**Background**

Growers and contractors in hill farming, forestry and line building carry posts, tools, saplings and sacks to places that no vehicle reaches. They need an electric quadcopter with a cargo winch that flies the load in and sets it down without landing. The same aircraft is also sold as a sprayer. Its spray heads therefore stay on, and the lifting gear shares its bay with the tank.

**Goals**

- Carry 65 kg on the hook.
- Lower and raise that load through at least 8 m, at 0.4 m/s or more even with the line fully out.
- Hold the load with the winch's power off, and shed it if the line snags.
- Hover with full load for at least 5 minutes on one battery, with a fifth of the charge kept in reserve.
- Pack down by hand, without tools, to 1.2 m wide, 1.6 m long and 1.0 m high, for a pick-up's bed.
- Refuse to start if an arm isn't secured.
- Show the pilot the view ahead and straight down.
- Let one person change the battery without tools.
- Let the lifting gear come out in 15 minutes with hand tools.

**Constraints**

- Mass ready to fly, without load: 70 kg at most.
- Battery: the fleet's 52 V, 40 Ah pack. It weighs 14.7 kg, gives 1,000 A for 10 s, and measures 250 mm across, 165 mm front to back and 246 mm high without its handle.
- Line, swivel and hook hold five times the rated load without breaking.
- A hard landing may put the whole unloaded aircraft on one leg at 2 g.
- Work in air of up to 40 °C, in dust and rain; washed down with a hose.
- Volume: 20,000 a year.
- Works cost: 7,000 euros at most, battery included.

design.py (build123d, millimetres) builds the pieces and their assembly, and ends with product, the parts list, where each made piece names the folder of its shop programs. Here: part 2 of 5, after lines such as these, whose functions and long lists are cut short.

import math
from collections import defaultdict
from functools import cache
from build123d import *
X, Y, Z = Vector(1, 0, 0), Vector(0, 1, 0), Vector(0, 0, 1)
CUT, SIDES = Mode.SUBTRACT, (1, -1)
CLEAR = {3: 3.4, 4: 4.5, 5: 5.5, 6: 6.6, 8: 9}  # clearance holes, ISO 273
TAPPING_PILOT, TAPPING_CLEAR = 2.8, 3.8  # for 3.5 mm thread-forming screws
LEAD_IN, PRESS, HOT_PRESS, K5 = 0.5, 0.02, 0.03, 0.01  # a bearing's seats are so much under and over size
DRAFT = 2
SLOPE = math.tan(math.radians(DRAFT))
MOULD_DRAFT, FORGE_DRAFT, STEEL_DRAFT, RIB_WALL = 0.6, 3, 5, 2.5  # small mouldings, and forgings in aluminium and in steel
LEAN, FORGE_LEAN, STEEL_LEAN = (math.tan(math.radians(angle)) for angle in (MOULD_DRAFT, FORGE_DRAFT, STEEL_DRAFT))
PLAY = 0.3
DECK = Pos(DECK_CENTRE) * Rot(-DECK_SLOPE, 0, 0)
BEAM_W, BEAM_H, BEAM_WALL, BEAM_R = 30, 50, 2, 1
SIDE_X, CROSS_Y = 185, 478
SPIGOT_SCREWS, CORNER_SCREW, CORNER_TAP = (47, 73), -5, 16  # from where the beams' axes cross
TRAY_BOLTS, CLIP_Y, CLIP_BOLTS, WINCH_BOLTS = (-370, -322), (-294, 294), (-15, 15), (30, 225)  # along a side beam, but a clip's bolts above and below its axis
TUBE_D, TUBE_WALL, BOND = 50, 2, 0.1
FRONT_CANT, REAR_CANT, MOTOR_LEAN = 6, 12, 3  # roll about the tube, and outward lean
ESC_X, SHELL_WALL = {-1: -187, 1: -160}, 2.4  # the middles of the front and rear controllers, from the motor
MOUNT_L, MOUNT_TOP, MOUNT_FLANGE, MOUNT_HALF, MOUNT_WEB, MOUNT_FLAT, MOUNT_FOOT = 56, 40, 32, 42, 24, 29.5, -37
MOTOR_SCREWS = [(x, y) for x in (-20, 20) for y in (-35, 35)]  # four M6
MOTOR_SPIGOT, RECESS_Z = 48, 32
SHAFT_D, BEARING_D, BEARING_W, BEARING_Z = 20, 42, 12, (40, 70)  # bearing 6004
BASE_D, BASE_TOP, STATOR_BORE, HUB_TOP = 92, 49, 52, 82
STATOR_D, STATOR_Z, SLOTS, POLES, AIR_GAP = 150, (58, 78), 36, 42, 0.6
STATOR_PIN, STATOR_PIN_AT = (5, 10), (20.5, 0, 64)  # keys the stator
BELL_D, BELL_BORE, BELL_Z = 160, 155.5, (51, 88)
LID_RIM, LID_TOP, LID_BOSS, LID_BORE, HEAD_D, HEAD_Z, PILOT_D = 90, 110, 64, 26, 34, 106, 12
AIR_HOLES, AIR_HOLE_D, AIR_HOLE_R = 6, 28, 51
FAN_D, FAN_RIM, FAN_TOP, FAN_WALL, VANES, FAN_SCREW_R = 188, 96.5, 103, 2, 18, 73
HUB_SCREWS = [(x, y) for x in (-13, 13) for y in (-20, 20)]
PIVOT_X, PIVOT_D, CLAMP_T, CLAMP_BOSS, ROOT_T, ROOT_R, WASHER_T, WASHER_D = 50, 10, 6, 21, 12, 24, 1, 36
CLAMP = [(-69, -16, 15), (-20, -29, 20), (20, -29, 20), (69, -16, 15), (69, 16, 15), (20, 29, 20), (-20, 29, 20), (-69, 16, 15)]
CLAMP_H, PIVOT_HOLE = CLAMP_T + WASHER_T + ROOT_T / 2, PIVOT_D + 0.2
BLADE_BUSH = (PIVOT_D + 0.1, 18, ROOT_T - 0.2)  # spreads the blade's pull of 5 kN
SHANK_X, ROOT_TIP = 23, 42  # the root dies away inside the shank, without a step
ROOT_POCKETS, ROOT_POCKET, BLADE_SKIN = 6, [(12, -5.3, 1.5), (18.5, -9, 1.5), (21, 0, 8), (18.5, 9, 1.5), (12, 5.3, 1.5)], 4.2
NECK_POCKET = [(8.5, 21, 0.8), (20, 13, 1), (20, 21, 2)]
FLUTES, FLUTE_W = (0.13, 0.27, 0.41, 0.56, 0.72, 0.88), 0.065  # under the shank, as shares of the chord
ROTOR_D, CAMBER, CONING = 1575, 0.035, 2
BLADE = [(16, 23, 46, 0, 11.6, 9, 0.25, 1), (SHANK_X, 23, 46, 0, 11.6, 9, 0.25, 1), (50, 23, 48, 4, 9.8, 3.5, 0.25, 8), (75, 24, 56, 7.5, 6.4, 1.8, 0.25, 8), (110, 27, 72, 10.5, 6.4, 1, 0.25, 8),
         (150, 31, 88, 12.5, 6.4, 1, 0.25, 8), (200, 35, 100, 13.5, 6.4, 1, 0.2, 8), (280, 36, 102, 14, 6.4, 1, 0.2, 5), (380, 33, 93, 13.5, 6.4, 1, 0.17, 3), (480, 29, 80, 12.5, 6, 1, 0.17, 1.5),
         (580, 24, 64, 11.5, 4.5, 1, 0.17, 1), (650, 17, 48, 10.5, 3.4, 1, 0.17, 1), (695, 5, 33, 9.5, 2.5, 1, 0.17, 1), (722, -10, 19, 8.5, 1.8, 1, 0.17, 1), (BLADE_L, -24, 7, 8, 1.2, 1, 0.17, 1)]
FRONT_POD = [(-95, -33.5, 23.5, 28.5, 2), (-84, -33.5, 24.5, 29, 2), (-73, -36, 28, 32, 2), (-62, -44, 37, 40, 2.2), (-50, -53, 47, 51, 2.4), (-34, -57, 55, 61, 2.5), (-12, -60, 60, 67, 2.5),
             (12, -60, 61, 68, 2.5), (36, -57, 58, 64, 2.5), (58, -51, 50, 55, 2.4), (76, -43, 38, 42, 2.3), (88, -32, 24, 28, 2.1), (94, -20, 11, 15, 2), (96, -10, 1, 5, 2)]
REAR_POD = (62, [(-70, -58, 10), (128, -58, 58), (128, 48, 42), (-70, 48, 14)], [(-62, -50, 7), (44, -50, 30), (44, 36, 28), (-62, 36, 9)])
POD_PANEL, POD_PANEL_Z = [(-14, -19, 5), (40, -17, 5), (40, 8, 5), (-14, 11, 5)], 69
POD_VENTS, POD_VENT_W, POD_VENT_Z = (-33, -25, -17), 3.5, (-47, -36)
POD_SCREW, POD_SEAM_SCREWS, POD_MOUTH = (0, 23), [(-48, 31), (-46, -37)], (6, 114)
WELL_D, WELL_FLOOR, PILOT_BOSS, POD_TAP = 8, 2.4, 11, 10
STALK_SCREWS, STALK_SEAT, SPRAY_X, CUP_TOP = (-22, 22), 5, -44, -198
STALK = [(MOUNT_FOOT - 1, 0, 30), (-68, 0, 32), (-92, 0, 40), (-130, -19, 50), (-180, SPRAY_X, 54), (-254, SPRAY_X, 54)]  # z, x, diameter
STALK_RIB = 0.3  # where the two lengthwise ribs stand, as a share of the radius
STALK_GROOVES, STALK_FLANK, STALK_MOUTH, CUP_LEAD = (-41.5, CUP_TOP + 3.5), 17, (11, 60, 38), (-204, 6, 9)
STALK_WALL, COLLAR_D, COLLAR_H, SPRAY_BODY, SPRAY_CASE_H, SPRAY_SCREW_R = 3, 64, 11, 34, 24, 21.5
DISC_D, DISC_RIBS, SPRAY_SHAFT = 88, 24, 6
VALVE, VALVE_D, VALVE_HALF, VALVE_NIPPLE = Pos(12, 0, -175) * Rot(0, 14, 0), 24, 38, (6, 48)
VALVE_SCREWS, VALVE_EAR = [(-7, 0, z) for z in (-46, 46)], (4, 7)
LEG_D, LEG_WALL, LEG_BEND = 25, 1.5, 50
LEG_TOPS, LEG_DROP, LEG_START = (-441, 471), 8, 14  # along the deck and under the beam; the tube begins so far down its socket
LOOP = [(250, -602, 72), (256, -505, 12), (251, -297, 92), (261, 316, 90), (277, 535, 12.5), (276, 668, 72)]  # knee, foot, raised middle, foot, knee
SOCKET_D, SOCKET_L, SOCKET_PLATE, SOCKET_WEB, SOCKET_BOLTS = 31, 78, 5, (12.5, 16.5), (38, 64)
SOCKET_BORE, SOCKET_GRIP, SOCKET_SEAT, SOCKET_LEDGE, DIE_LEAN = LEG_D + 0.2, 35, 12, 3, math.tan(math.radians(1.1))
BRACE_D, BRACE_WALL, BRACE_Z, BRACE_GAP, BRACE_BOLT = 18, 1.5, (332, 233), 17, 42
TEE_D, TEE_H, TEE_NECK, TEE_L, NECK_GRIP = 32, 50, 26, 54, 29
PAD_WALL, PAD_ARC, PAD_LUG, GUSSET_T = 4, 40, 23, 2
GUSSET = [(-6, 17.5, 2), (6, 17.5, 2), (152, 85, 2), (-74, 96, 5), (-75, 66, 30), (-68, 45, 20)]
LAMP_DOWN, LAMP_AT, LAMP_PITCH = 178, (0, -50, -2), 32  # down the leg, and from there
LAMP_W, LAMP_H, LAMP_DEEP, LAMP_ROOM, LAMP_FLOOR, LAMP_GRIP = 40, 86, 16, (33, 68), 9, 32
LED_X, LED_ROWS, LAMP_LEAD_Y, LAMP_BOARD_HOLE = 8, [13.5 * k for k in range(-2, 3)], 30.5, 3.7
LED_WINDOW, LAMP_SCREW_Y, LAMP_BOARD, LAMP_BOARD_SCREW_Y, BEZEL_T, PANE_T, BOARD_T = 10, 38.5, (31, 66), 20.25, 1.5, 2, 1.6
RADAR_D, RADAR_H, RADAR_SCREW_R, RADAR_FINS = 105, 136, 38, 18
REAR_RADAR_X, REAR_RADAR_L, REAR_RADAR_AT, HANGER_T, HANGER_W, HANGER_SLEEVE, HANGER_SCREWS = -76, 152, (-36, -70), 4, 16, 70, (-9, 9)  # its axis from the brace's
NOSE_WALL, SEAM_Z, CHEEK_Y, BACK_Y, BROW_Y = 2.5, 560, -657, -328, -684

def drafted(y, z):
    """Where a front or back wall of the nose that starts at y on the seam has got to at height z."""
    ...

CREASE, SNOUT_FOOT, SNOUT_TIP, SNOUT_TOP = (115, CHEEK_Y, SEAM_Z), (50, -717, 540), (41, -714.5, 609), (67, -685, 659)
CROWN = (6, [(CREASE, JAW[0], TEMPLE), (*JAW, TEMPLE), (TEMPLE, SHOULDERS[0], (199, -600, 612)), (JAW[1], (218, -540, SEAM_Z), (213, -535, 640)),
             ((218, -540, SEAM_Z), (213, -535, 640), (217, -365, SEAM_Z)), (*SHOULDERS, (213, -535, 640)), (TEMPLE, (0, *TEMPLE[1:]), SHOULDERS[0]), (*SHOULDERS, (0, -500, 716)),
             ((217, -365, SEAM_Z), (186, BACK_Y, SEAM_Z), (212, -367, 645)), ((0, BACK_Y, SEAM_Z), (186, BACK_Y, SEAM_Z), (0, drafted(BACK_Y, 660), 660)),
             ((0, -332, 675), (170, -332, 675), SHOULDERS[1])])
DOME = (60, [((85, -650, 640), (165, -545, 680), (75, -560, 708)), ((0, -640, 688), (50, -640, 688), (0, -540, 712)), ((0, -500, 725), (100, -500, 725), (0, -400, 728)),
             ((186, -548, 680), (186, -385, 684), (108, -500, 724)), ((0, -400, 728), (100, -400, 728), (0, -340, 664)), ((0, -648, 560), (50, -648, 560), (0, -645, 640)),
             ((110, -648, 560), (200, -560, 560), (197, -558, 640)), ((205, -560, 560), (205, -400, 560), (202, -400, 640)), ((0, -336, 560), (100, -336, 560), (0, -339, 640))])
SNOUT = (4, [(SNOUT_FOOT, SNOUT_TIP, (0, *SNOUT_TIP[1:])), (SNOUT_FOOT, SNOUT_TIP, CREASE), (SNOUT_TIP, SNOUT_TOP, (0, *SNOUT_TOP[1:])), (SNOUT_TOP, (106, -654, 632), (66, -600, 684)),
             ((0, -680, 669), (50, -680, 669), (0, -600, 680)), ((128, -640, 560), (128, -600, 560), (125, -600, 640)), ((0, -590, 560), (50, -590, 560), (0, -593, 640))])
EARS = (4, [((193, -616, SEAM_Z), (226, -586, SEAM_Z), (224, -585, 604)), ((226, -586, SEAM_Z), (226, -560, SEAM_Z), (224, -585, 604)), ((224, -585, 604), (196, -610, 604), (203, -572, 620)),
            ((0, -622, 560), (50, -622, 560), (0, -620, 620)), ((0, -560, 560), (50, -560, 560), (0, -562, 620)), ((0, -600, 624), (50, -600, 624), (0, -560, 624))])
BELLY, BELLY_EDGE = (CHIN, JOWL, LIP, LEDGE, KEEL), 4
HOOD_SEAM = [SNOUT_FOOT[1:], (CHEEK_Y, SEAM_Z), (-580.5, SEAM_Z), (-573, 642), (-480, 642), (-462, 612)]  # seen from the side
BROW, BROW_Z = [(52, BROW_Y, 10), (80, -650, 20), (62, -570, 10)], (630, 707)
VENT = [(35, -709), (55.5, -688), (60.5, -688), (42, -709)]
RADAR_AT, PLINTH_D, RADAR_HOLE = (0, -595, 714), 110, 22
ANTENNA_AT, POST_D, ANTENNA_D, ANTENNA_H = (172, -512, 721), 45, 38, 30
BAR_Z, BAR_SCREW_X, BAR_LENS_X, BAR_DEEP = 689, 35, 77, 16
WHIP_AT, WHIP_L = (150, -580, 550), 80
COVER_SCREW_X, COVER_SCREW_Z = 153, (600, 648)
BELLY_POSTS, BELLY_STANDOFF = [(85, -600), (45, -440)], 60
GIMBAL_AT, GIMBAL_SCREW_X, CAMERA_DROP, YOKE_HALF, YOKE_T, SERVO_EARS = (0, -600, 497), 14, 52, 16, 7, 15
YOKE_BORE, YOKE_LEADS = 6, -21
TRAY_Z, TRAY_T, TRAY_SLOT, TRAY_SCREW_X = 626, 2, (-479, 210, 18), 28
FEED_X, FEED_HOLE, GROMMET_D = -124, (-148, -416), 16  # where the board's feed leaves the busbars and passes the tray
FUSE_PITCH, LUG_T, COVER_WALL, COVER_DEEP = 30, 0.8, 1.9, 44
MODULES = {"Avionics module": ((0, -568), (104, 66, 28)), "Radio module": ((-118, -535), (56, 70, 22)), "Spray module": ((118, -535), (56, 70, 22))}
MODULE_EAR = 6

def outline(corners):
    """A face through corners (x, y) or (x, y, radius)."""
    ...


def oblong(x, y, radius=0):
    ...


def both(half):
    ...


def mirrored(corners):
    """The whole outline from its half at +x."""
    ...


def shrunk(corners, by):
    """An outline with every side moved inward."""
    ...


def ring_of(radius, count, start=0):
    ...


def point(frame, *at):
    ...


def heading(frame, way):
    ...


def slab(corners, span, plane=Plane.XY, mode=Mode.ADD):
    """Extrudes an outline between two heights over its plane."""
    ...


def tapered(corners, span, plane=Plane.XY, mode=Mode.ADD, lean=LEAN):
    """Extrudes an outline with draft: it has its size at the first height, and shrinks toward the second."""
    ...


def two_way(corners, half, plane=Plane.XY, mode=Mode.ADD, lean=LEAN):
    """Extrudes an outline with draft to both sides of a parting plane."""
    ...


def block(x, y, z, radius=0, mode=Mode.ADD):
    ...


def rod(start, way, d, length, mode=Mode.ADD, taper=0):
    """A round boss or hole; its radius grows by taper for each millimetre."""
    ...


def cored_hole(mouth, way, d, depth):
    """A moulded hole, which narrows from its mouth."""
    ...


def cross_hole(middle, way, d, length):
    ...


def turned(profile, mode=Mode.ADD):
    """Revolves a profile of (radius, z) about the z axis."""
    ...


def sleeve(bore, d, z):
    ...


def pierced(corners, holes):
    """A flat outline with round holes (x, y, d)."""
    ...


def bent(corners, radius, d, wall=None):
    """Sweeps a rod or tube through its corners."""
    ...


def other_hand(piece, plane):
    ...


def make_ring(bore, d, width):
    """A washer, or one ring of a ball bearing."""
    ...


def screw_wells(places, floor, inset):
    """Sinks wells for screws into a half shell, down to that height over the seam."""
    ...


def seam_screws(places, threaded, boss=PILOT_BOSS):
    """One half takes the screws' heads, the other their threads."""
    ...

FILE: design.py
def bulb_sections(inset):
    """Half the front pod: an egg that flows out of a neck on the tube."""
    sections = []
    for k, (x, under, top, half, full) in enumerate(FRONT_POD):
        before, after = FRONT_POD[max(k - 1, 0)], FRONT_POD[min(k + 1, len(FRONT_POD) - 1)]
        flare = math.atan2(after[3] - before[3], after[0] - before[0])
        x, wall = x + inset * math.sin(flare) - inset * (k == 0), inset * math.cos(flare)
        middle, high, wide = (under + top) / 2, (top - under) / 2 - wall, half - wall
        points = []
        for across, up in ring_of(1, 24)[:13]:
            reach = (abs(across) ** full + abs(up) ** full) ** (-1 / full)
            points.append(Vector(x, middle + (high - 1.5 * SLOPE * wide * up * reach) * across * reach, round(wide * up * reach, 6)))
        leans = [Vector(0, -1.5 * SLOPE, side) * (wide * math.pi / 12) for side in SIDES]
        sections.append(Face(Wire([Edge.make_spline(points, leans, parameters=list(range(13)), scale=False), Edge.make_line(points[-1], points[0])])))
    return sections


def rear_pod_sections(inset):
    """Half the rear pod: it rounds off from the seam's outline to a flat side."""
    half, seam, side = REAR_POD
    last, sections = math.radians(72), []
    for k in range(7):
        turn = last * k / 6
        rise = math.sin(turn) / math.sin(last)
        share = 0.16 * rise + 0.84 * (1 - math.cos(turn)) / (1 - math.cos(last))
        upright = 0.16 * rise + 0.84 * (k / 6) ** 3.5
        corners = [(a[0] + (b[0] - a[0]) * share, a[1] + (b[1] - a[1]) * upright, a[2] + (b[2] - a[2]) * upright) for a, b in zip(seam, side)]
        sections.append(Plane.XY.offset((half - inset * k / 6) * rise) * outline(shrunk(corners, inset * (1 - 0.6 * (k / 6) ** 2))))
    return sections


def pod_body(pod, inset, threaded):
    """Half a motor pod as a solid, seam on z = 0."""
    with BuildPart() as body:
        loft(bulb_sections(inset) if pod is FRONT_POD else rear_pod_sections(inset))
        if pod is FRONT_POD:  # a raised panel on the flank
            tapered(shrunk(POD_PANEL, 0.4 * inset), (POD_PANEL_Z - inset, POD_PANEL_Z - inset - 12), lean=-0.6)
            split(bisect_by=Plane((FRONT_POD[0][0] + 0.5 - inset / 2, 0, 0), z_dir=(1, 0, -2 * SLOPE)))
        screw_wells(POD_SEAM_SCREWS, PILOT_BOSS if threaded else WELL_FLOOR, inset)
        screw_wells([POD_SCREW], MOUNT_WEB + SHELL_WALL, inset)
    return body.part


def pod_mouths(pod):
    """Where the tube, the motor and the spray stalk pass through a pod's seam."""
    inboard = -X.rotate(Axis.Z, MOTOR_LEAN)
    mouths = [Solid.make_cylinder(TUBE_D / 2 + 0.5, 120, Plane(inboard * 40 - Z * 0.2, z_dir=inboard)), Solid.make_cylinder(POD_MOUTH[1] / 2, 60, Plane((POD_MOUTH[0], MOUNT_TOP - 0.5, -8), z_dir=Y))]
    x, length, width = STALK_MOUTH
    stalk = Solid.extrude(Pos(x, -45, -4) * (Plane.XZ * outline(mirrored([(length / 2 + 1, 0), (length / 2 - 1, width / 2 + 4, 14)]))), Y * -40)
    return mouths + [stalk] * (pod is REAR_POD)


def pod_half(pod, threaded):
    with BuildPart() as shell:
        add(pod_body(pod, 0, threaded))
        add(pod_body(pod, SHELL_WALL, threaded), mode=CUT)
        if pod is FRONT_POD:  # cooling air comes in under the flank
            for x in POD_VENTS:
                tapered(oblong((x - POD_VENT_W / 2, x + POD_VENT_W / 2), POD_VENT_Z), (25, POD_PANEL_Z), mode=CUT, lean=-SLOPE / 2)
        add(pod_mouths(pod), mode=CUT)
        seam_screws(POD_SEAM_SCREWS, threaded)
        rod((*POD_SCREW, MOUNT_WEB), Z, CLEAR[4], SHELL_WALL, CUT)
    return shell.part


def make_front_pod_screw_half():
    return pod_half(FRONT_POD, False)


def make_front_pod_boss_half():
    return other_hand(pod_half(FRONT_POD, True), Plane.XY)


def make_rear_pod_screw_half():
    return pod_half(REAR_POD, False)


def make_rear_pod_boss_half():
    return other_hand(pod_half(REAR_POD, True), Plane.XY)


# ======== Motors and rotors

MOUNT_SECTION = mirrored([(8, MOUNT_FOOT, 2), (11, -29, 3), (MOUNT_FLAT, -15, 18), (MOUNT_FLAT, 10, 10), (MOUNT_WEB, 17, 3), (MOUNT_WEB, MOUNT_FLANGE, 2),
                          (MOUNT_HALF, MOUNT_FLANGE, 1), (MOUNT_HALF, MOUNT_TOP, 1)])


def make_motor_mount():
    """A length of extrusion, bored askew so that the motor leans outward."""
    with BuildPart() as mount:
        slab(MOUNT_SECTION, both(MOUNT_L / 2), Plane.YZ)
        cross_hole((0, 0, 0), X.rotate(Axis.Y, -MOTOR_LEAN), TUBE_D + BOND, 2 * MOUNT_L)
        rod((0, 0, RECESS_Z), Z, MOTOR_SPIGOT, MOUNT_TOP, CUT)
        for x, y in MOTOR_SCREWS:
            rod((x, y, MOUNT_FLANGE), Z, CLEAR[6], MOUNT_TOP, CUT)
        cross_hole((0, 0, 0), Y, CLEAR[5], 2 * MOUNT_HALF)
        for side in SIDES:
            rod((POD_SCREW[0], side * MOUNT_WEB, POD_SCREW[1]), Y * -side, 4, POD_TAP, CUT)
        for x in STALK_SCREWS:
            rod((x, 0, MOUNT_FOOT), Z, 5, 20, CUT)
    return mount.part


BASE_OUTSIDE = [(MOTOR_SPIGOT / 2 - 0.5, MOUNT_TOP - 3), (MOTOR_SPIGOT / 2 - 0.03, MOUNT_TOP - 2.5), (MOTOR_SPIGOT / 2 - 0.03, MOUNT_TOP), (BASE_D / 2, MOUNT_TOP), (BASE_D / 2, BASE_TOP),
                (31, BASE_TOP), (28, BASE_TOP + 3), (28, STATOR_Z[0]), (STATOR_BORE / 2 - 0.03, STATOR_Z[0]), (STATOR_BORE / 2 - 0.03, HUB_TOP - 1), (STATOR_BORE / 2 - LEAD_IN, HUB_TOP)]
BASE_INSIDE = [(BEARING_D / 2 + LEAD_IN, MOUNT_TOP - 3), ((BEARING_D - HOT_PRESS) / 2, MOUNT_TOP - 2.5), ((BEARING_D - HOT_PRESS) / 2, BEARING_Z[0] + BEARING_W), (18.5, BEARING_Z[0] + BEARING_W), (18.5, BEARING_Z[1]),
               ((BEARING_D - HOT_PRESS) / 2, BEARING_Z[1]), ((BEARING_D - HOT_PRESS) / 2, HUB_TOP - LEAD_IN), (BEARING_D / 2 + LEAD_IN, HUB_TOP)]


def make_motor_base():
    """The bearings go in with retaining compound, which holds them when the hub is hot. The stator is bonded and pinned, so it doesn't pinch them."""
    with BuildPart() as base:
        turned(BASE_OUTSIDE + BASE_INSIDE[::-1])
        with Locations(*MOTOR_SCREWS):
            Hole(6 / 2)
        rod(STATOR_PIN_AT, X, *STATOR_PIN, CUT)
    return base.part


JOURNAL_R, LID_SEAT_R = (SHAFT_D + K5) / 2, (LID_BORE + 0.06) / 2
SHAFT_PROFILE = [(SHAFT_D / 2 - LEAD_IN, BEARING_Z[0] + 0.3), (JOURNAL_R, BEARING_Z[0] + 1.3), (JOURNAL_R, HUB_TOP), (LID_BORE / 2 - LEAD_IN, HUB_TOP), (LID_SEAT_R, HUB_TOP + 1),
                 (LID_SEAT_R, HEAD_Z), (HEAD_D / 2 - 0.2, HEAD_Z), (HEAD_D / 2 - 0.2, LID_TOP), (PILOT_D / 2 - 0.03, LID_TOP), (PILOT_D / 2 - 0.03, LID_TOP + 4.5), (PILOT_D / 2 - LEAD_IN, LID_TOP + 5)]
SHAFT_TAP = 20


def make_motor_shaft():
    """Its head carries the thrust; a screw in its foot clamps both inner rings and the spacer between them."""
    foot, top = SHAFT_PROFILE[0][1], SHAFT_PROFILE[-1][1]
    with BuildPart() as shaft:
        turned([(0, foot), *SHAFT_PROFILE, (0, top)])
        rod((0, 0, foot), Z, 8, SHAFT_TAP, CUT)
    return shaft.part


def make_stator_core():
    with BuildPart() as core:
        with BuildSketch(Plane.XY.offset(STATOR_Z[0])):
            Circle(58)
            Circle(52, mode=CUT)
            Circle(34)
            with PolarLocations(41, 6):
                Rectangle(26, 5)
            with PolarLocations(STATOR_D / 2 - 9.1, SLOTS):
                Rectangle(18, 4.5)
            Circle(STATOR_BORE / 2, mode=CUT)
            add(outline(oblong((0, STATOR_PIN_AT[0] + STATOR_PIN[1] + 0.3), both(STATOR_PIN[0] / 2 + 0.03))), mode=CUT)
        extrude(amount=STATOR_Z[1] - STATOR_Z[0])
    return core.part


def make_stator_winding():
    with BuildPart() as winding:
        with Locations((0, 0, sum(STATOR_Z) / 2)), PolarLocations(66, SLOTS):
            Box(14, 9.4, STATOR_Z[1] - STATOR_Z[0] + 7)
            Box(14, 4.5, STATOR_Z[1] - STATOR_Z[0], mode=CUT)
        sleeve(104, 126, (STATOR_Z[0] - 5, STATOR_Z[0] - 2))
    return winding.part


def make_magnet_ring():
    with BuildPart() as bell:
        sleeve(BELL_BORE, BELL_D, BELL_Z)
        with Locations((0, 0, sum(STATOR_Z) / 2)), PolarLocations(STATOR_D / 2 + AIR_GAP + 1.5, POLES):
            Box(3, 9, STATOR_Z[1] - STATOR_Z[0])
    return bell.part


LID_OUTSIDE = [(BELL_BORE / 2 - LEAD_IN, 83), (BELL_BORE / 2 - 0.03, 83.5), (BELL_BORE / 2 - 0.03, BELL_Z[1]), (BELL_D / 2, BELL_Z[1]), (BELL_D / 2, LID_RIM), (67, LID_RIM),
               (LID_BOSS / 2, 98), (LID_BOSS / 2, LID_TOP - LEAD_IN), (LID_BOSS / 2 - LEAD_IN, LID_TOP)]
LID_INSIDE = [(69, 83), (67, 86), (LID_BOSS / 2, 94), (LID_BORE / 2, 94), (LID_BORE / 2, HEAD_Z - LEAD_IN), (LID_BORE / 2 + LEAD_IN, HEAD_Z), (HEAD_D / 2, HEAD_Z), (HEAD_D / 2, LID_TOP)]
FAN_SCREWS = ring_of(FAN_SCREW_R, 3, 30)


def make_bell_lid():
    with BuildPart() as lid:
        turned(LID_OUTSIDE + LID_INSIDE[::-1])
        with Locations((0, 0, LID_TOP)):
            with PolarLocations(AIR_HOLE_R, AIR_HOLES):
                Hole(AIR_HOLE_D / 2)
            with Locations(*HUB_SCREWS):
                Hole(6 / 2)
            with Locations(*FAN_SCREWS):
                Hole(3 / 2)
    return lid.part


FAN_SKIN = [(LID_BOSS / 2 + 0.5, FAN_TOP), (62, FAN_TOP - 2), (FAN_D / 2, FAN_RIM)]


def fan_wells(inset, mode):
    for x, y in FAN_SCREWS:
        rod((x, y, LID_RIM + FAN_WALL - inset), Z, 6.6 + 1.6 * inset, 15, mode, taper=SLOPE)


def make_fan_cover():
    """Its vanes draw air up through the windings and fling it out at the rim."""
    with BuildPart() as fan:
        with BuildSketch(Plane.XY.offset(LID_RIM)):
            with PolarLocations(FAN_D / 2 - 13, VANES):
                Rectangle(24, 1.6)
        extrude(amount=12, taper=-1)
        fan_wells(FAN_WALL, Mode.ADD)
        turned([*((r, z - FAN_WALL / 2) for r, z in FAN_SKIN), (FAN_D / 2, LID_TOP), (FAN_SKIN[0][0], LID_TOP)], CUT)
        turned([*FAN_SKIN, *((r, z - FAN_WALL) for r, z in reversed(FAN_SKIN))])
        fan_wells(0, CUT)
        for x, y in FAN_SCREWS:
            rod((x, y, LID_RIM), Z, CLEAR[3], FAN_WALL, CUT)
    return fan.part


def make_hub_clamp():
    """Two of these, boss to boss, hold the blade roots."""
    with BuildPart() as clamp:
        tapered(CLAMP, (0, CLAMP_H), lean=FORGE_LEAN)
        for side in SIDES:
            block((side * CLAMP_BOSS, side * 80), both(40), (CLAMP_T, CLAMP_H), mode=CUT)
        Hole(PILOT_D / 2)
        with Locations((PIVOT_X, 0), (-PIVOT_X, 0)):
            Hole(PIVOT_HOLE / 2)
        with Locations(*HUB_SCREWS):
            Hole(CLEAR[6] / 2)
    return clamp.part


BLADE_STEPS = [(k / 8) ** 2 for k in range(9)]


def blade_point(row, along, skin):
    """A place on a blade section: along runs from the leading edge (0) to the trailing edge (1); skin is 1 on top, -1 underneath, 0 on the camber line."""
    x, lead, chord, pitch, thick, land, crest, full = row
    drop = math.sqrt(along / crest) * ((1 - along) / (1 - crest)) ** ((1 / crest - 1) / 2)  # a teardrop that is 1 thick at the crest
    shape = drop if along <= crest else 1 - (1 - drop) ** full
    y = lead - along * chord * math.cos(math.radians(pitch)) + abs(skin) * (along - 0.5) * land * SLOPE
    camber = 4 * CAMBER * chord * (along * (1 - along) - 0.2) * (pitch > 0)
    rise = y * math.tan(math.radians(pitch)) + max(0, x - SHANK_X) * math.tan(math.radians(CONING))
    return Vector(x, y, rise + camber + skin * (land + (thick - land) * shape) / 2)


def blade_section(row):
    top, under = ([blade_point(row, along, skin) for along in BLADE_STEPS] for skin in SIDES)
    skins, nose, tail = [Edge.make_spline(points, parameters=list(range(9))) for points in (top, under[::-1])], blade_point(row, 0, 0), blade_point(row, 1, 0)
    return Face(Wire([skins[0], Edge.make_line(top[-1], tail), Edge.make_line(tail, under[-1]), skins[1], Edge.make_line(under[0], nose), Edge.make_line(nose, top[0])]))


def blade_flute(along):
    """A groove under the shank, which runs out where the blade has become thin."""
    sections = []
    for row, run_out in zip(BLADE[1:], (0, 0, 0.6, 2.4)):
        floor, half = blade_point(row, along, 1) - Z * (BLADE_SKIN + run_out), FLUTE_W * row[2] / 2
        sections.append(Plane(floor, x_dir=Y, z_dir=(1, 0, -SLOPE)) * outline(mirrored([(half, 0, 1), (half + 1, -10)])).outer_wire())
    return Solid.make_loft(sections, ruled=True)


@cache
def make_ccw_blade():
    """One moulding, with a slim, ribbed root and a thin, swept tip."""
    root = [(-ROOT_R, -ROOT_R, 23), (ROOT_R, -ROOT_R, 20), (ROOT_TIP, -14, 3), (ROOT_TIP, 16, 3), (ROOT_R, ROOT_R, 20), (-ROOT_R, ROOT_R, 23)]
    with BuildPart() as blade:
        extrude(outline(root), ROOT_T / 2, both=True, taper=DRAFT)
        for side in SIDES:
            slab([(WASHER_D / 2 + 2, side * ROOT_T / 2), (ROOT_TIP + 1, side * 2), (ROOT_TIP + 1, side * ROOT_T)], both(ROOT_R + 1), Plane.XZ, CUT)
        loft([blade_section(row) for row in BLADE], ruled=True)
        for along in FLUTES:
            add(blade_flute(along), mode=CUT)
        for side in SIDES:
            deep = (side * BLADE_SKIN / 2, side * ROOT_T / 2)
            for edge in SIDES:
                tapered([(x, edge * y, r) for x, y, r in NECK_POCKET], deep, mode=CUT, lean=-SLOPE)
            for k in range(ROOT_POCKETS):
                tapered(ROOT_POCKET, deep, Plane.XY.rotated((0, 0, 360 * (k + 0.5) / ROOT_POCKETS)), CUT, -SLOPE)
        Hole((BLADE_BUSH[1] + BOND) / 2)
    return blade.part


def make_cw_blade():
    return other_hand(make_ccw_blade(), Plane.XZ)


def make_blade_bush():
    return make_ring(*BLADE_BUSH)


def make_blade_washer():
    return make_ring(PIVOT_D + 0.5, WASHER_D, WASHER_T)


# ======== Spray heads

SPRAY_SCREWS = [(0, y) for y in both(SPRAY_SCREW_R)]


def stalk_line(share, inset):
    """A line down the stalk's neck, at that share of its radius and set in toward its middle."""
    line = []
    for z in (STALK_GROOVES[0], *(ring[0] for ring in STALK[1:-1]), STALK_GROOVES[1]):
        upper, lower = next(pair for pair in zip(STALK, STALK[1:]) if z >= pair[1][0])
        _, x, d = (a + (b - a) * (z - upper[0]) / (lower[0] - upper[0]) for a, b in zip(upper, lower))
        line.append((x + math.copysign(abs(share) * d / 2 - inset, share), z, 1.5))
    return line


def stalk_grooves(corners):
    """A groove from each side, with a rounded floor on the middle web."""
    with BuildPart() as grooves:
        tapered(corners, (RIB_WALL / 2, COLLAR_D / 2), Plane.XZ, lean=-LEAN)
        fillet(grooves.edges().group_by(Axis.Y)[-1], 1.2)
        mirror(about=Plane.XZ)
    return grooves.part


def stalk_cup():
    """The room for the motor in the stalk's foot, with two screw bosses."""
    foot = STALK[-1][0]
    with BuildPart() as room:
        rod((SPRAY_X, 0, foot), Z, STALK[-1][2] - 2 * STALK_WALL, CUP_TOP - foot, taper=-LEAN)
        fillet(room.edges().sort_by(Axis.Z)[-1], 1.5)
        for x, y in SPRAY_SCREWS:
            rod((SPRAY_X + x, y, foot), Z, 7, CUP_TOP - foot, CUT, LEAN)
    return room.part


def make_spray_stalk():
    """A cranked, ribbed neck with a cup for the motor. A fin in its crook carries the valve."""
    edge, (_, _, ear) = -VALVE_D / 2 - 2.5, VALVE_SCREWS[1]
    fin = [(-26, ear + 36), (-14, ear + 36), (0, ear + 6, 4), (0, VALVE_HALF + 1, 1), (edge, VALVE_HALF + 1, 1), (edge, -VALVE_HALF - 1, 1), (0, -VALVE_HALF - 1, 1), (0, -ear - 6, 4), (-18, -ear - 14), (-40, 0)]
    with BuildPart() as stalk:
        loft([Pos(x, 0, z) * Face(Wire.make_circle(d / 2)) for z, x, d in STALK], ruled=True)
        slab(fin, both(RIB_WALL / 2), Plane(VALVE * Plane.XZ.location))
        add(stalk_grooves(stalk_line(-STALK_RIB, STALK_WALL / 2) + stalk_line(STALK_RIB, STALK_WALL / 2)[::-1]), mode=CUT)
        for flank in SIDES:
            rib = stalk_line(flank * STALK_RIB, -STALK_WALL / 2)[::-1]
            add(stalk_grooves(stalk_line(flank, STALK_WALL + 1) + rib), mode=CUT)
            mouth = shrunk(stalk_line(flank, -1) + rib, (RIB_WALL - STALK_FLANK) / 2 * LEAN)
            for side in SIDES:  # the round flanks end bluntly
                tapered(mouth, (side * STALK_FLANK / 2, side * COLLAR_D / 2), Plane.XZ, CUT, -LEAN)
        two_way(oblong(both(MOUNT_L / 2), (MOUNT_FOOT - STALK_SEAT, MOUNT_FOOT + 1)), 17, Plane.XZ)
        split(bisect_by=Plane.XY.offset(MOUNT_FOOT), keep=Keep.BOTTOM)
        add(stalk_cup(), mode=CUT)
        rod((SPRAY_X + CUP_LEAD[2], 0, CUP_LEAD[0]), Y, CUP_LEAD[1], COLLAR_D, CUT)  # the motor's lead goes in here
        for x in STALK_SCREWS:
            rod((x, 0, MOUNT_FOOT), -Z, CLEAR[5], STALK_SEAT, CUT)
        for x, y in SPRAY_SCREWS:
            rod((SPRAY_X + x, y, STALK[-1][0]), Z, TAPPING_PILOT, PILOT_BOSS + 1, CUT)
            flute = oblong((SPRAY_X - 1.4, SPRAY_X + 1.4), (STALK[-1][0] + PILOT_BOSS + 3, CUP_TOP), 1)
            tapered(flute, (y * 0.95, y * 1.4), Plane.XZ, CUT, -SLOPE)
        for screw in VALVE_SCREWS:
            for way, high in ((-Y, VALVE_EAR[0]), (Y, PILOT_BOSS - VALVE_EAR[0])):
                rod(point(VALVE, screw), way, 8, high, taper=-SLOPE)
            cross_hole(point(VALVE, screw), Y, TAPPING_PILOT, 2 * PILOT_BOSS)
    return stalk.part


def make_spray_collar():
    bore, r, wall = SPRAY_BODY / 2 + PLAY, COLLAR_D / 2, RIB_WALL
    with BuildPart() as collar:
        turned([(bore, 0), (r - 0.3, 0, 3.5), (r, -COLLAR_H), (r - wall, -COLLAR_H), (r - wall - 0.3, -wall, 1.2), (bore, -wall)])
        for x, y in SPRAY_SCREWS:
            rod((x, y, -COLLAR_H), Z, 7, COLLAR_H - 1, taper=SLOPE)
            cored_hole((x, y, -COLLAR_H), Z, TAPPING_CLEAR + 0.1, COLLAR_H)
    return collar.part


def make_spray_motor():
    """A sealed motor whose foot leads the liquid from a side nipple on to the disc."""
    with BuildPart() as motor:
        turned([(0, 52), (SPRAY_BODY / 2, 52), (SPRAY_BODY / 2, 0), (28, 0), (29, 10 - SPRAY_CASE_H), (36, -SPRAY_CASE_H), (0, -SPRAY_CASE_H)])
        rod((20, 0, -8), X, 8, 16)
        rod((0, 0, -SPRAY_CASE_H), Z, SPRAY_SHAFT + 0.1, 50, CUT)
        with Locations(*(Location((x, y, -SPRAY_CASE_H), (180, 0, 0)) for x, y in SPRAY_SCREWS)):
            CounterBoreHole(TAPPING_CLEAR / 2, 4, SPRAY_CASE_H - 4)
    return motor.part


def make_spray_shaft():
    with BuildPart() as shaft:
        rod((0, 0, -12), Z, SPRAY_SHAFT, 62)
        block((SPRAY_SHAFT / 2 - 0.5, SPRAY_SHAFT), both(3), (-12, -1), mode=CUT)
        rod((0, 0, -12), Z, 3, 8, CUT)
    return shaft.part


def make_spray_disc():
    with BuildPart() as disc:
        turned([(0, -1), (6, -1), (6.3, -8, 1.5), (DISC_D / 2, -8), (DISC_D / 2, -10.5), (36, -11, 1.5), (32, -15), (30, -15), (29.5, -11, 1.5), (6.3, -11, 1.5), (6, -15), (0, -15)])
        for k in range(DISC_RIBS):
            tapered(oblong((21, DISC_D / 2 - 1), both(0.8)), (-8, -3.5), Plane.XY.rotated((0, 0, 360 * k / DISC_RIBS)), lean=SLOPE)
        with BuildSketch(Plane.XY.offset(-12)):
            Circle(SPRAY_SHAFT / 2 + 0.05)
            with Locations((SPRAY_SHAFT - 0.45, 0)):
                Rectangle(SPRAY_SHAFT, SPRAY_SHAFT, mode=CUT)
        extrude(amount=12, taper=-MOULD_DRAFT, mode=CUT)
        Hole(CLEAR[3] / 2)
    return disc.part


def make_spray_valve():
    """It lies in the stalk's crook, on two ears."""
    r, (x, _, ear) = VALVE_D / 2, VALVE_SCREWS[1]
    with BuildPart() as valve:
        turned([(0, -VALVE_HALF), (r - 1, -VALVE_HALF), (r, -4), (r, VALVE_HALF), (0, VALVE_HALF)])
        for z in (2, 15, 28):
            rod((0, 0, z), Z, VALVE_D + 4, 6)
        rod((VALVE_NIPPLE[0], 0, -VALVE_NIPPLE[1]), Z, 7, 2 * VALVE_NIPPLE[1])
        slab(oblong((x - 4.5, x + 4.5), both(ear + 4.5), 4), VALVE_EAR, Plane.XZ)
        for screw in VALVE_SCREWS:
            cross_hole(screw, Y, TAPPING_CLEAR, VALVE_D)
    return valve.part


# ======== Landing gear

def leg_frame(end, side=1):
    """At the top of a leg, with z up along it and x toward the aircraft's left. end: 0 front, 1 rear."""
    top = point(DECK, side * SIDE_X, LEG_TOPS[end], -BEAM_H / 2 - LEG_DROP)
    x, y, z = LOOP[-end]
    up = (top - Vector(side * x, y, z)).normalized()
    return Plane(top, x_dir=X - up * up.X, z_dir=up).location


def brace_end(end):
    """Where a brace's axis meets the left leg's."""
    leg = leg_frame(end)
    return point(leg, 0, 0, (BRACE_Z[end] - leg.position.Z) / heading(leg, Z).Z)


def loop_corners(side=1):
    return [point(leg_frame(0, side), 0, 0, -LEG_START), *(Vector(side * x, y, z) for x, y, z in LOOP), point(leg_frame(1, side), 0, 0, -LEG_START)]


def foot_frame(end, side=1):
    """In the middle of a foot's bend, with y toward the bend's centre and x toward the loop's raised middle."""
    knee, foot, middle = (Vector(side * x, y, z) for x, y, z in (LOOP[::-1] if end else LOOP)[:3])
    a, b = (knee - foot).normalized(), (middle - foot).normalized()
    up = (a + b).normalized()
    return Plane(foot + up * (LEG_BEND / a.cross(up).length - LEG_BEND), x_dir=b - a, z_dir=(b - a).cross(up)).location


def loop_holes(side=1):
    """Middle, direction and diameter of each cross hole."""
    holes = [(point(leg_frame(0), 0, 0, -LAMP_DOWN), heading(leg_frame(0), X), CLEAR[4])]
    for end in (0, 1):
        leg = leg_frame(end)
        holes += [(point(leg, 0, 0, -down), heading(leg, X), CLEAR[5]) for down in SOCKET_BOLTS]
        holes += [(brace_end(end), heading(leg, Y), CLEAR[4]), (foot_frame(end).position, heading(foot_frame(end), Z), CLEAR[4])]
    return [(Vector(side * at.X, at.Y, at.Z), Vector(side * way.X, way.Y, way.Z), d) for at, way, d in holes]


@cache
def make_left_landing_loop():
    with BuildPart() as loop:
        bent(loop_corners(), LEG_BEND, LEG_D, LEG_WALL)
        for middle, way, d in loop_holes():
            cross_hole(middle, way, d, LEG_D + 4)
    return loop.part


def make_right_landing_loop():
    return other_hand(make_left_landing_loop(), Plane.YZ)


# A front leg stands between its two screws. A rear one has a third on the cross beam, so that a drifting landing can't roll its socket
SOCKET_SCREWS = [[(SIDE_X, a - CROSS_Y) for a in (CORNER_SCREW, SPIGOT_SCREWS[1])], [*((SIDE_X, CROSS_Y - a) for a in SPIGOT_SCREWS[::-1]), (SIDE_X - SPIGOT_SCREWS[0], CROSS_Y)]]


def bolt_seats(middle, way, d, width):
    """A flat seat for the head and one for the nut, on either side of a round collar."""
    for side in SIDES:
        rod(Vector(middle) + way * (side * width / 2), way * -side, 2.4 * d, width / 2 - 4, taper=SLOPE)


def socket_top(end):
    """The frame's underside, in a left leg's frame."""
    return Plane(leg_frame(end).inverse() * DECK * Pos(SIDE_X, 0, -BEAM_H / 2))


def socket_holes(end):
    """Middle, direction, diameter and length of a socket's screw holes."""
    top = socket_top(end)
    return [*((top.from_local_coords((x - SIDE_X, y, -SOCKET_PLATE / 2)), -top.z_dir, CLEAR[6], SOCKET_PLATE) for x, y in SOCKET_SCREWS[end]),
            *((Z * -down, X, CLEAR[5], SOCKET_GRIP) for down in SOCKET_BOLTS)]

def socket_casting(end):
    """A webbed socket under a left corner, as it leaves the die along the leg."""
    top, ((_, first), (_, second), *inboard) = socket_top(end), SOCKET_SCREWS[end]
    last = max(second + 11, LEG_TOPS[end] + 24)
    wing = [corner for x, y in inboard for corner in ((x - SIDE_X - 11, last, 9), (x - SIDE_X - 11, y - 12, 9))] or [(-23, last, 9)]
    plate = [(-23, first - 10, 9), (21, first - 10, 9), (21, last, 9), *wing]
    toe, (inner, outer) = top.from_local_coords((0, first if end else second)), SOCKET_WEB
    web = [(outer, 0, 0), (outer, abs(toe.Y), 0), (inner, abs(toe.Y), 0), (inner, 17, 3), (4, 13, 0), (4, 0, 0)]
    with BuildPart() as socket:
        for side in SIDES:
            tapered([(side * x, math.copysign(y, toe.Y), r) for x, y, r in web], (toe.Z + 5, -42), lean=DIE_LEAN / 2)
        split(bisect_by=Plane((0, toe.Y, toe.Z), z_dir=(0, -(toe.Z + 42) / toe.Y, 1)))
        rod((0, 0, -SOCKET_L), Z, SOCKET_D, SOCKET_L + 24, taper=DIE_LEAN)
        tapered(oblong(both(SOCKET_GRIP / 2 + 0.3), both(4), 1.5), (6 - SOCKET_L, 24), lean=-DIE_LEAN)
        split(bisect_by=top.offset(-1), keep=Keep.BOTTOM)
        loft([top * outline(plate), Pos(0, 0, -SOCKET_PLATE / top.z_dir.Z) * (top * outline(shrunk(plate, SOCKET_PLATE * DIE_LEAN / top.z_dir.Z)))], ruled=True)
        rod((0, 0, -SOCKET_L), Z, SOCKET_BORE - 0.6, SOCKET_L + 24, CUT, -DIE_LEAN)
        rod((0, 0, SOCKET_LEDGE - LEG_START), Z, LEG_D + 1, SOCKET_L, CUT, DIE_LEAN)
        for down in SOCKET_BOLTS:
            for side in SIDES:
                rod((side * SOCKET_GRIP / 2, 0, -down), X * side, SOCKET_SEAT, 4, CUT)
    return socket.part


def leg_socket(end):
    with BuildPart() as socket:
        add(socket_casting(end))
        rod((0, 0, -LEG_START), -Z, SOCKET_BORE, SOCKET_L, CUT)
        for hole in socket_holes(end):
            cross_hole(*hole)
    return socket.part


def make_front_left_leg_socket():
    return leg_socket(0)


def make_rear_left_leg_socket():
    return leg_socket(1)


def make_front_right_leg_socket():
    return other_hand(leg_socket(0), Plane.YZ)


def make_rear_right_leg_socket():
    return other_hand(leg_socket(1), Plane.YZ)


def brace_way(end):
    return heading(leg_frame(end).inverse(), -X)


def tee_bores(end):
    return [Solid.make_cylinder((LEG_D + BOND) / 2, 2 * TEE_H, Plane.XY.offset(-TEE_H)), Solid.make_cylinder((BRACE_D + BOND) / 2, 2 * TEE_L, Plane((0, 0, 0), z_dir=brace_way(end)))]


def tee_half(end):
    """Half a collar on the leg (z) with a socket for the brace, seam on y = 0."""
    inward = brace_way(end)
    with BuildPart() as tee:
        Cylinder(TEE_D / 2, TEE_H + 2)
        rod((0, 0, 0), inward, TEE_NECK, TEE_L + 1)
        slab([(-12, 22), (-12, -22), (inward.X * 36, inward.Z * 36 - 11), (inward.X * 36, inward.Z * 36 + 11)], both(2), Plane.XZ)
        for middle, grip in (((0, 0, 0), TEE_D + 1), (inward * BRACE_BOLT, NECK_GRIP)):
            bolt_seats(middle, Y, 4, grip)
            rod(middle, Y, CLEAR[4] + PLAY, grip, CUT, -LEAN)
        for way, reach in ((Z, TEE_H / 2), (-Z, TEE_H / 2), (inward, TEE_L)):
            split(bisect_by=Plane(way * reach, z_dir=way + Y * SLOPE), keep=Keep.BOTTOM)
        add(tee_bores(end), mode=CUT)
        split(bisect_by=Plane.XZ, keep=Keep.BOTTOM)
    return tee.part


def make_front_tee_left_half():
    return tee_half(0)


def make_front_tee_right_half():
    return other_hand(tee_half(0), Plane.XZ)


def make_rear_tee_left_half():
    return tee_half(1)


def make_rear_tee_right_half():
    return other_hand(tee_half(1), Plane.XZ)


HANGER_X = -REAR_RADAR_X + HANGER_T / 2


def brace_holes(end):
    holes = [((side * (brace_end(end).X - BRACE_BOLT), 0, 0), heading(leg_frame(end), Y), CLEAR[4]) for side in SIDES]
    return holes + [((side * HANGER_X, 0, 0), Y, CLEAR[4]) for side in SIDES] * end


def brace(end):
    with BuildPart() as tube:
        with BuildSketch(Plane.YZ):
            Circle(BRACE_D / 2)
            Circle(BRACE_D / 2 - BRACE_WALL, mode=CUT)
        extrude(amount=brace_end(end).X - BRACE_GAP, both=True)
        for middle, way, d in brace_holes(end):
            cross_hole(middle, way, d, BRACE_D + 2)
    return tube.part


def make_front_brace():
    return brace(0)


def make_rear_brace():
    return brace(1)


PAD_HALF, PAD_LUG_HALF, PAD_EAR = LEG_D / 2 + PAD_WALL + 0.5, 7, oblong(both(7), (10, PAD_LUG + 7), 6)


def make_foot_pad():
    """Half a rubber shoe round the foot's bend, seam on z = 0."""
    bend, section = Axis((0, LEG_BEND, 0), Z), Pos(0, LEG_BEND) * Rot(0, 0, -PAD_ARC / 2) * Pos(0, -LEG_BEND) * Plane.YZ.location
    with BuildPart() as pad:
        revolve(section * Rot(0, 0, -90) * Face(Wire.make_circle(LEG_D / 2 + PAD_WALL)), bend, PAD_ARC)
        rod((0, 0, 0), Z, 12, PAD_HALF)
        slab(PAD_EAR, (GUSSET_T / 2, PAD_LUG_HALF))
        revolve(section * Rot(0, 0, -90) * Face(Wire.make_circle(LEG_D / 2)), bend, PAD_ARC, mode=CUT)
        split(bisect_by=Plane.XY)
        with Locations((0, 0), (0, PAD_LUG)):
            Hole(CLEAR[4] / 2)
    return pad.part


def make_foot_gusset():
    with BuildPart() as gusset:
        extrude(pierced(GUSSET, [(0, PAD_LUG, CLEAR[4])]), GUSSET_T)
    return gusset.part


LAMP = Pos(LAMP_AT) * Rot(90 + LAMP_PITCH, 0, 0)  # on the lamp's back, z along its beam


def make_lamp_housing():
    """In the lamp's frame. Two cheeks straddle the leg, and two ribs between them bear on it."""
    leg, inner = LAMP.inverse(), (LEG_D + PLAY) / 2
    _, y, z = leg.position
    with BuildPart() as housing:
        for rib in (y - 10, y + 14):
            tapered(oblong(both(inner + 1), (rib - 1.3, rib + 1.3)), (0, z))
        split(bisect_by=Plane(point(leg, 0, -inner), z_dir=heading(leg, -Y)))
        for side in SIDES:
            cheek = [Plane.XY.offset(level) * outline(oblong((side * (inner - (level - z) * LEAN), side * (LAMP_GRIP / 2 + (level - z - 4) * LEAN)), (y - back, y + on)))
                     for level, back, on in ((0, 14, 32), (z - 4, 9, 9), (z - 9, 4, 4))]
            loft(cheek, ruled=True)
        tapered(oblong(both(LAMP_W / 2), both(LAMP_H / 2), 8), (LAMP_DEEP, 0))
        with BuildPart(mode=CUT) as room:
            tapered(oblong(both(LAMP_ROOM[0] / 2), both(LAMP_H / 2 - 3), 5), (LAMP_DEEP, 3))
            fillet(room.edges().group_by(Axis.Z)[0], 1.5)
        for side in SIDES:
            for place, top in ((LAMP_SCREW_Y, LAMP_DEEP), (LAMP_BOARD_SCREW_Y, LAMP_FLOOR)):
                rod((0, side * place, top), -Z, 7.4, top - 1, taper=LEAN)
            cored_hole((0, side * LAMP_SCREW_Y, LAMP_DEEP), -Z, TAPPING_PILOT, LAMP_DEEP - 3)
            cored_hole((0, side * LAMP_BOARD_SCREW_Y, LAMP_FLOOR), -Z, TAPPING_PILOT, LAMP_FLOOR)
        block(both(LAMP_ROOM[0] / 2 + 1.7), both(LAMP_ROOM[1] / 2 + 1.6), (LAMP_DEEP - PANE_T, LAMP_DEEP), 3, CUT)
        rod((0, LAMP_LEAD_Y, 0), Z, 6.5, LAMP_DEEP, CUT)  # the lead comes in here
        cross_hole(leg.position, X, CLEAR[4], LAMP_W)
    return housing.part


def make_lamp_board():
    with BuildPart() as board:
        extrude(pierced(oblong(both(LAMP_BOARD[0] / 2), both(LAMP_BOARD[1] / 2)), [(0, s * LAMP_BOARD_SCREW_Y, LAMP_BOARD_HOLE) for s in SIDES]), BOARD_T)
    return board.part


def make_lamp_lens():
    with BuildPart() as lens:
        block(both(LAMP_ROOM[0] / 2 + 1.5), both(LAMP_ROOM[1] / 2 + 1), (0, PANE_T), 3)
    return lens.part


def make_lamp_bezel():
    with BuildPart() as bezel:
        extrude(pierced(oblong(both(LAMP_W / 2), both(LAMP_H / 2), 8), [(0, y, TAPPING_CLEAR) for y in both(LAMP_SCREW_Y)]), BEZEL_T)
        with BuildSketch(), Locations(*((x, y) for x in both(LED_X) for y in LED_ROWS)):
            RectangleRounded(LED_WINDOW, LED_WINDOW, 2)
        extrude(amount=BEZEL_T, mode=CUT)
    return bezel.part


def make_radar_hanger():
    y, z = REAR_RADAR_AT
    with BuildPart() as hanger:
        slab([(-11, -5), (y - 17, z + 2, 6), (y - 15, z - 9, 5), (y + 17, z - 9, 6), (10, -7)], both(HANGER_T / 2), Plane.YZ)
        bolt_seats((0, 0, 0), Y, 4, NECK_GRIP)
        for side in SIDES:
            rod((0, 0, 0), X * side, TEE_NECK, HANGER_W / 2, taper=-LEAN)
            rod((0, 0, 0), X * side, BRACE_D + 4.5, HANGER_SLEEVE / 2, taper=-LEAN)
        for side in SIDES:
            rod((0, 0, 0), X * side, BRACE_D + PLAY / 2, HANGER_SLEEVE / 2, CUT, LEAN)
        cross_hole((0, 0, 0), Y, CLEAR[4], NECK_GRIP)
        for offset_y in HANGER_SCREWS:
            cross_hole((0, y + offset_y, z), X, CLEAR[4], HANGER_T)
    return hanger.part


def make_rear_radar():
    with BuildPart() as radar:
        turned([(0, 0), (RADAR_D / 2, 0, 8), (RADAR_D / 2 + 2, RADAR_H - 14), (RADAR_D / 2 + 3, RADAR_H - 14), (RADAR_D / 2 + 3, RADAR_H, 3), (36, RADAR_H), (34, REAR_RADAR_L), (0, REAR_RADAR_L)])
        turned(oblong((RADAR_D / 2 - 12, RADAR_D / 2 - 10.5), (0, 1)), CUT)  # the end cap's seam
        with Locations((0, 0, RADAR_H + 5)), PolarLocations(RADAR_D / 2 - 10, RADAR_FINS):
            Box(18, 2, 10)
        for y in HANGER_SCREWS:
            rod((0, y, 0), Z, 4, 8, CUT)
            rod((0, y, REAR_RADAR_L), -Z, 4, 8, CUT)
    return radar.part


# ======== Nose

def rounded_lump(planes, radius, inset, z):
    """A block that is cut back to these planes, with all its edges rounded."""
    with BuildPart(mode=Mode.PRIVATE) as lump:
        block(both(300), (-800, -250), z)
        for plane in planes:
            split(bisect_by=plane.offset(-radius), keep=Keep.BOTTOM)
        offset(amount=radius - inset, kind=Kind.ARC)
    return lump.part


def hood_lump(radius, facets, inset):
    planes = []
    for a, b, c in (map(Vector, facet) for facet in facets):
        normal = (b - a).cross(c - a).normalized()
        normal *= math.copysign(1, normal.Z)
        planes += [Plane((side * a.X, a.Y, a.Z), z_dir=(side * normal.X, normal.Y, normal.Z)) for side in SIDES[:1 + (abs(normal.X) > 0.001)]]
    return rounded_lump(planes, radius, inset, (500, 800))


def belly_lump(corners, inset):
    """The hull of these corners and their mirror images. The facets that face down make the skin; the others leave it open."""
    planes = [Plane(face) for face in ConvexPolyhedron(mirrored(corners), mode=Mode.PRIVATE).faces()]
    with BuildPart(mode=Mode.PRIVATE) as lump:
        add(rounded_lump([plane for plane in planes if plane.z_dir.Z < -0.005], BELLY_EDGE, inset, (480, 580)))
        for plane in planes:
            if plane.z_dir.Z > -0.005:
                split(bisect_by=plane, keep=Keep.BOTTOM)
    return lump.part


def under_hood_seam():
    side = [(-800, HOOD_SEAM[0][1]), *HOOD_SEAM, (-250, HOOD_SEAM[-1][1]), (-250, 400), (-800, 400)]
    return Solid.extrude(Plane.YZ.offset(-300) * outline(side), X * 600)


@cache
def hood_body(inset):
    with BuildPart() as body:
        for lump in (CROWN, DOME, SNOUT, EARS):
            add(hood_lump(*lump, inset))
        loft([Plane.XY.offset(z) * outline(shrunk(mirrored(BROW), inset + (z - BROW_Z[0]) * SLOPE)) for z in (BROW_Z[0], BROW_Z[1] - inset)])
        rod(Vector(RADAR_AT) - Z * inset, -Z, PLINTH_D - 2 * inset, 50, taper=SLOPE)
        for side in SIDES:
            rod((side * ANTENNA_AT[0], ANTENNA_AT[1], ANTENNA_AT[2] - inset), -Z, POST_D - 2 * inset, 70, taper=SLOPE)
    return body.part


def wall_frame(x, y, z):
    """On a drafted front or back wall of the nose, z outward."""
    out = math.copysign(1, y - (CHEEK_Y + BACK_Y) / 2)
    return Plane((x, drafted(y, z), z), x_dir=X, z_dir=(0, out, SLOPE)).location


COVER_SCREWS = [wall_frame(side * COVER_SCREW_X, y, z) for y, z in zip((CHEEK_Y, BACK_Y), COVER_SCREW_Z) for side in SIDES]
BAR = wall_frame(0, BROW_Y - (BROW_Z[0] - SEAM_Z) * SLOPE, BAR_Z)
HOOD_DRILLED = [*((place, CLEAR[4]) for place in COVER_SCREWS), *((BAR * Pos(side * BAR_SCREW_X, 0), CLEAR[4]) for side in SIDES), (BAR, 10)]
RADAR_SCREWS = ring_of(RADAR_SCREW_R, 4, 45)


def hood_vents():
    return [Solid.extrude_taper(Plane.XY.offset(SNOUT_TIP[2]) * outline([(side * x, y) for x, y in VENT]), Z * 50, -0.8) for side in SIDES]


@cache
def moulded_hood():
    with BuildPart() as hood:
        add(hood_body(0))
        add(hood_body(NOSE_WALL), mode=CUT)
        add(under_hood_seam(), mode=CUT)
        add(hood_vents(), mode=CUT)
        for x, y in RADAR_SCREWS:
            cross_hole(Vector(RADAR_AT) + (x, y), Z, CLEAR[4], 10)
        for side in SIDES:
            cross_hole((side * ANTENNA_AT[0], *ANTENNA_AT[1:]), Z, CLEAR[8], 10)
    return hood.part


def make_nose_hood():
    with BuildPart() as hood:
        add(moulded_hood())
        cross_hole(RADAR_AT, Z, RADAR_HOLE, 10)
        for place, d in HOOD_DRILLED:
            cross_hole(place.position, heading(place, Z), d, 8)
    return hood.part


BELLY_SEAT = TRAY_Z - BELLY_STANDOFF - NOSE_WALL


def belly_wells(inset, mode):
    """Wells for the four screws, and flat seats for the two radio antennas."""
    for side in SIDES:
        for x, y in BELLY_POSTS:
            rod((side * x, y, BELLY_SEAT + inset), -Z, 10 + 1.6 * inset, 75, mode, taper=SLOPE)
        rod((side * WHIP_AT[0], WHIP_AT[1], WHIP_AT[2] + inset), -Z, 26 + 2 * inset, 30, mode, taper=SLOPE)


def belly_body(inset):
    with BuildPart() as body:
        for corners in BELLY:
            add(belly_lump(corners, inset))
    return body.part


def make_nose_belly():
    with BuildPart() as belly:
        belly_wells(NOSE_WALL, Mode.ADD)
        add(belly_body(NOSE_WALL / 2) + Solid.make_box(200, 200, 40, Plane((-100, -620, 535))), mode=Mode.INTERSECT)
        add((belly_body(0) - belly_body(NOSE_WALL)) & under_hood_seam())
        belly_wells(0, CUT)
        for side in SIDES:
            for x, y in BELLY_POSTS:
                cross_hole((side * x, y, BELLY_SEAT), Z, CLEAR[4], 10)
            cross_hole((side * WHIP_AT[0], *WHIP_AT[1:]), Z, CLEAR[6], 10)
            cross_hole(Vector(GIMBAL_AT) + X * side * GIMBAL_SCREW_X, Z, TAPPING_CLEAR, 10)
        cross_hole(GIMBAL_AT, Z, 10, 10)
    return belly.part


def make_upper_radar():
    with BuildPart() as radar:
        turned([(0, 20), (RADAR_D / 2 + 0.5, 20), (RADAR_D / 2 - 1.5, RADAR_H, 6), (0, RADAR_H)])
    return radar.part


def make_radar_base():
    with BuildPart() as base:
        turned([(0, 0), (PLINTH_D / 2, 0), (RADAR_D / 2 + 0.5, 20), (0, 20)])
        for x, y in RADAR_SCREWS:
            rod((x, y, 0), Z, 4, 10, CUT)
    return base.part


def make_positioning_antenna():
    with BuildPart() as antenna:
        turned([(0, -14), (4, -14), (4, 0), (ANTENNA_D / 2, 0), (ANTENNA_D / 2 - 0.5, ANTENNA_H, 3), (0, ANTENNA_H)])
    return antenna.part


def make_radio_antenna():
    with BuildPart() as whip:
        turned([(0, 11), (3, 11), (3, 0), (12, 0), (12, -8), (6, -14), (4.5, -30), (4, -WHIP_L, 3), (0, -WHIP_L)])
    return whip.part


def make_camera_bar():
    with BuildPart() as bar:
        block(both(BAR_LENS_X + 16), both(16), (0, BAR_DEEP), 12)
        chamfer(bar.edges().group_by(Axis.Z)[-1], 2)
        block(both(BAR_LENS_X - 20), both(11), (BAR_DEEP - 2, BAR_DEEP), 3, CUT)
        for side in SIDES:
            rod((side * BAR_LENS_X, 0, BAR_DEEP - 6), Z, 25, 6, CUT)
            rod((side * BAR_SCREW_X, 0, 0), Z, CLEAR[4], BAR_DEEP, CUT)
    return bar.part


def make_camera_eye():
    with BuildPart() as eye:
        turned([(0, 0), (12.5, 0), (12.5, 8), (9, 8), (7, 5), (4, 7), (0, 7.5)])
    return eye.part


def yoke_room():
    """The hollow of the yoke's bell, with two screw bosses."""
    with BuildPart() as room:
        turned([(0, 0), (21.5, 0), (21, -7, 3), (10, -15, 7), (9.5, -27, 2), (6, -30, 2), (0, -30)])
        for side in SIDES:
            rod((side * GIMBAL_SCREW_X, 0, 0), -Z, 7, 20, CUT, LEAN)
    return room.part


def make_camera_yoke():
    """A hollow bell under the chin, and a horseshoe round the camera with a hub at each end."""
    outer, axle = YOKE_HALF + YOKE_T, Vector(0, 0, -CAMERA_DROP)
    with BuildPart() as yoke:
        for side in SIDES:
            rod(axle, Y * side, 2 * outer - 1, 7, taper=-4 * SLOPE)
        for side in SIDES:
            rod(axle, Y * side, 2 * YOKE_HALF + 3, 7, CUT, SLOPE)
        split(bisect_by=Plane.XY.offset(2 - CAMERA_DROP))
        turned([(0, 0), (24, 0), (23.5, -8.5, 5), (12.5, -16.5, 4), (13.5, -27, 4), (8, -32), (0, -32)])
        revolve(Pos(axle) * outline([(YOKE_HALF, 0), (YOKE_HALF + 1, 8), (outer + 3, 8, 5), (outer + 10, 4), (outer + 10, 0)]), Axis(axle, X))
        two_way(oblong((-outer - 1, 4.5 - outer), both(4)), SERVO_EARS + 5, Plane.XZ.shift_origin(axle))
        rod(axle - X * YOKE_HALF, -X, YOKE_BORE + 5, YOKE_T)
        block((-2 * outer, -outer), both(outer), (-CAMERA_DROP - 10, 10 - CAMERA_DROP), mode=CUT)
        add(yoke_room(), mode=CUT)
        rod(axle, X, 4 + PLAY, 40, CUT)
        rod(axle, -X, YOKE_BORE, 40, CUT)
        rod((0, 0, YOKE_LEADS), Y, 9, 20, CUT)  # the leads come out behind
        for side in SIDES:
            rod((side * GIMBAL_SCREW_X, 0, 0), -Z, TAPPING_PILOT, PILOT_BOSS + 0.5, CUT)
            rod((-outer, side * SERVO_EARS, -CAMERA_DROP), X, TAPPING_PILOT, YOKE_T, CUT)
    return yoke.part


def make_tilt_servo():
    with BuildPart() as case:
        rod((0, 0, 0), -X, 22, 14)
        fillet(case.edges().sort_by(Axis.X)[0], 7)
        slab(oblong(both(SERVO_EARS + 5), both(5), 4), (-3, 0), Plane.YZ)
        rod((0, 0, 0), -X, 5.1, 10, CUT)
        for side in SIDES:
            rod((0, side * SERVO_EARS, 0), -X, TAPPING_CLEAR, 3, CUT)
    return case.part


def make_tilt_shaft():
    with BuildPart() as shaft:
        rod((-YOKE_HALF - YOKE_T - 10, 0, 0), X, 5, 25)
        block((1 - YOKE_HALF, 0), both(3), (2, 3), mode=CUT)
    return shaft.part


def make_pilot_camera():
    with BuildPart() as camera:
        rod((1 - YOKE_HALF, 0, 0), X, 26, 2 * YOKE_HALF - 2)
        fillet(camera.edges().filter_by(GeomType.CIRCLE), 8)
        rod((0, 0, 0), -Y, 17, 19)
        rod((0, -17, 0), -Y, 12, 2, CUT)
        add(make_tilt_shaft(), mode=CUT)
        rod((YOKE_HALF - 9, 0, 0), X, 4, 8, CUT)
    return camera.part


# ======== Electronics in the nose

SADDLE_Y = point(DECK, 0, -CROSS_Y, BEAM_H / 2).Y
FUSE_X = FEED_X - FUSE_PITCH
BUS_COVER_SCREWS = [(-140, 27.5), (120, 27.5), (124, -27.5), (-140, -58)]
GROMMETS = [FEED_HOLE, *((side * (WHIP_AT[0] - 14), WHIP_AT[1] - 20) for side in SIDES)]


def module_screws(name):
    (x, y), (width, _, _) = MODULES[name]
    return [(x + side * (width / 2 + MODULE_EAR), y) for side in SIDES]


def tray_flanges():
    """Place, turn, angle and face of each flange: two on the side beams, and four tabs for the hood's screws."""
    t, flanges = TRAY_T, []
    for side in SIDES:
        bolts = [point(DECK, 0, y, 0) for y in TRAY_BOLTS]
        y0, y1, deep = -side * (bolts[0].Y - 10), -side * (bolts[1].Y + 10), TRAY_Z - t - bolts[1].Z + 10
        face = pierced([(y0, 0), (y1, 0), (y1, deep, 5), (y0, deep, 5)], [(-side * p.Y, TRAY_Z - t - p.Z, CLEAR[5]) for p in bolts])
        flanges.append(((side * (SIDE_X - BEAM_W / 2 - 2 * t), 0), -90 * side, -90, face))
    for screw in COVER_SCREWS:
        up = screw.position.Z > TRAY_Z
        behind = point(screw, 0, 0, -NOSE_WALL - 2 * t)
        run = (TRAY_Z + (2 * t if up else -t) - behind.Z) / heading(screw, Y).Z
        face = pierced([(-11, 0), (11, 0), (11, abs(run) + 9, 4), (-11, abs(run) + 9, 4)], [(0, abs(run), 5.4)])
        flanges.append(((behind.X, (behind + heading(screw, Y) * run).Y), 0 if up else 180, DRAFT + (90 if up else -90), face))
    return flanges
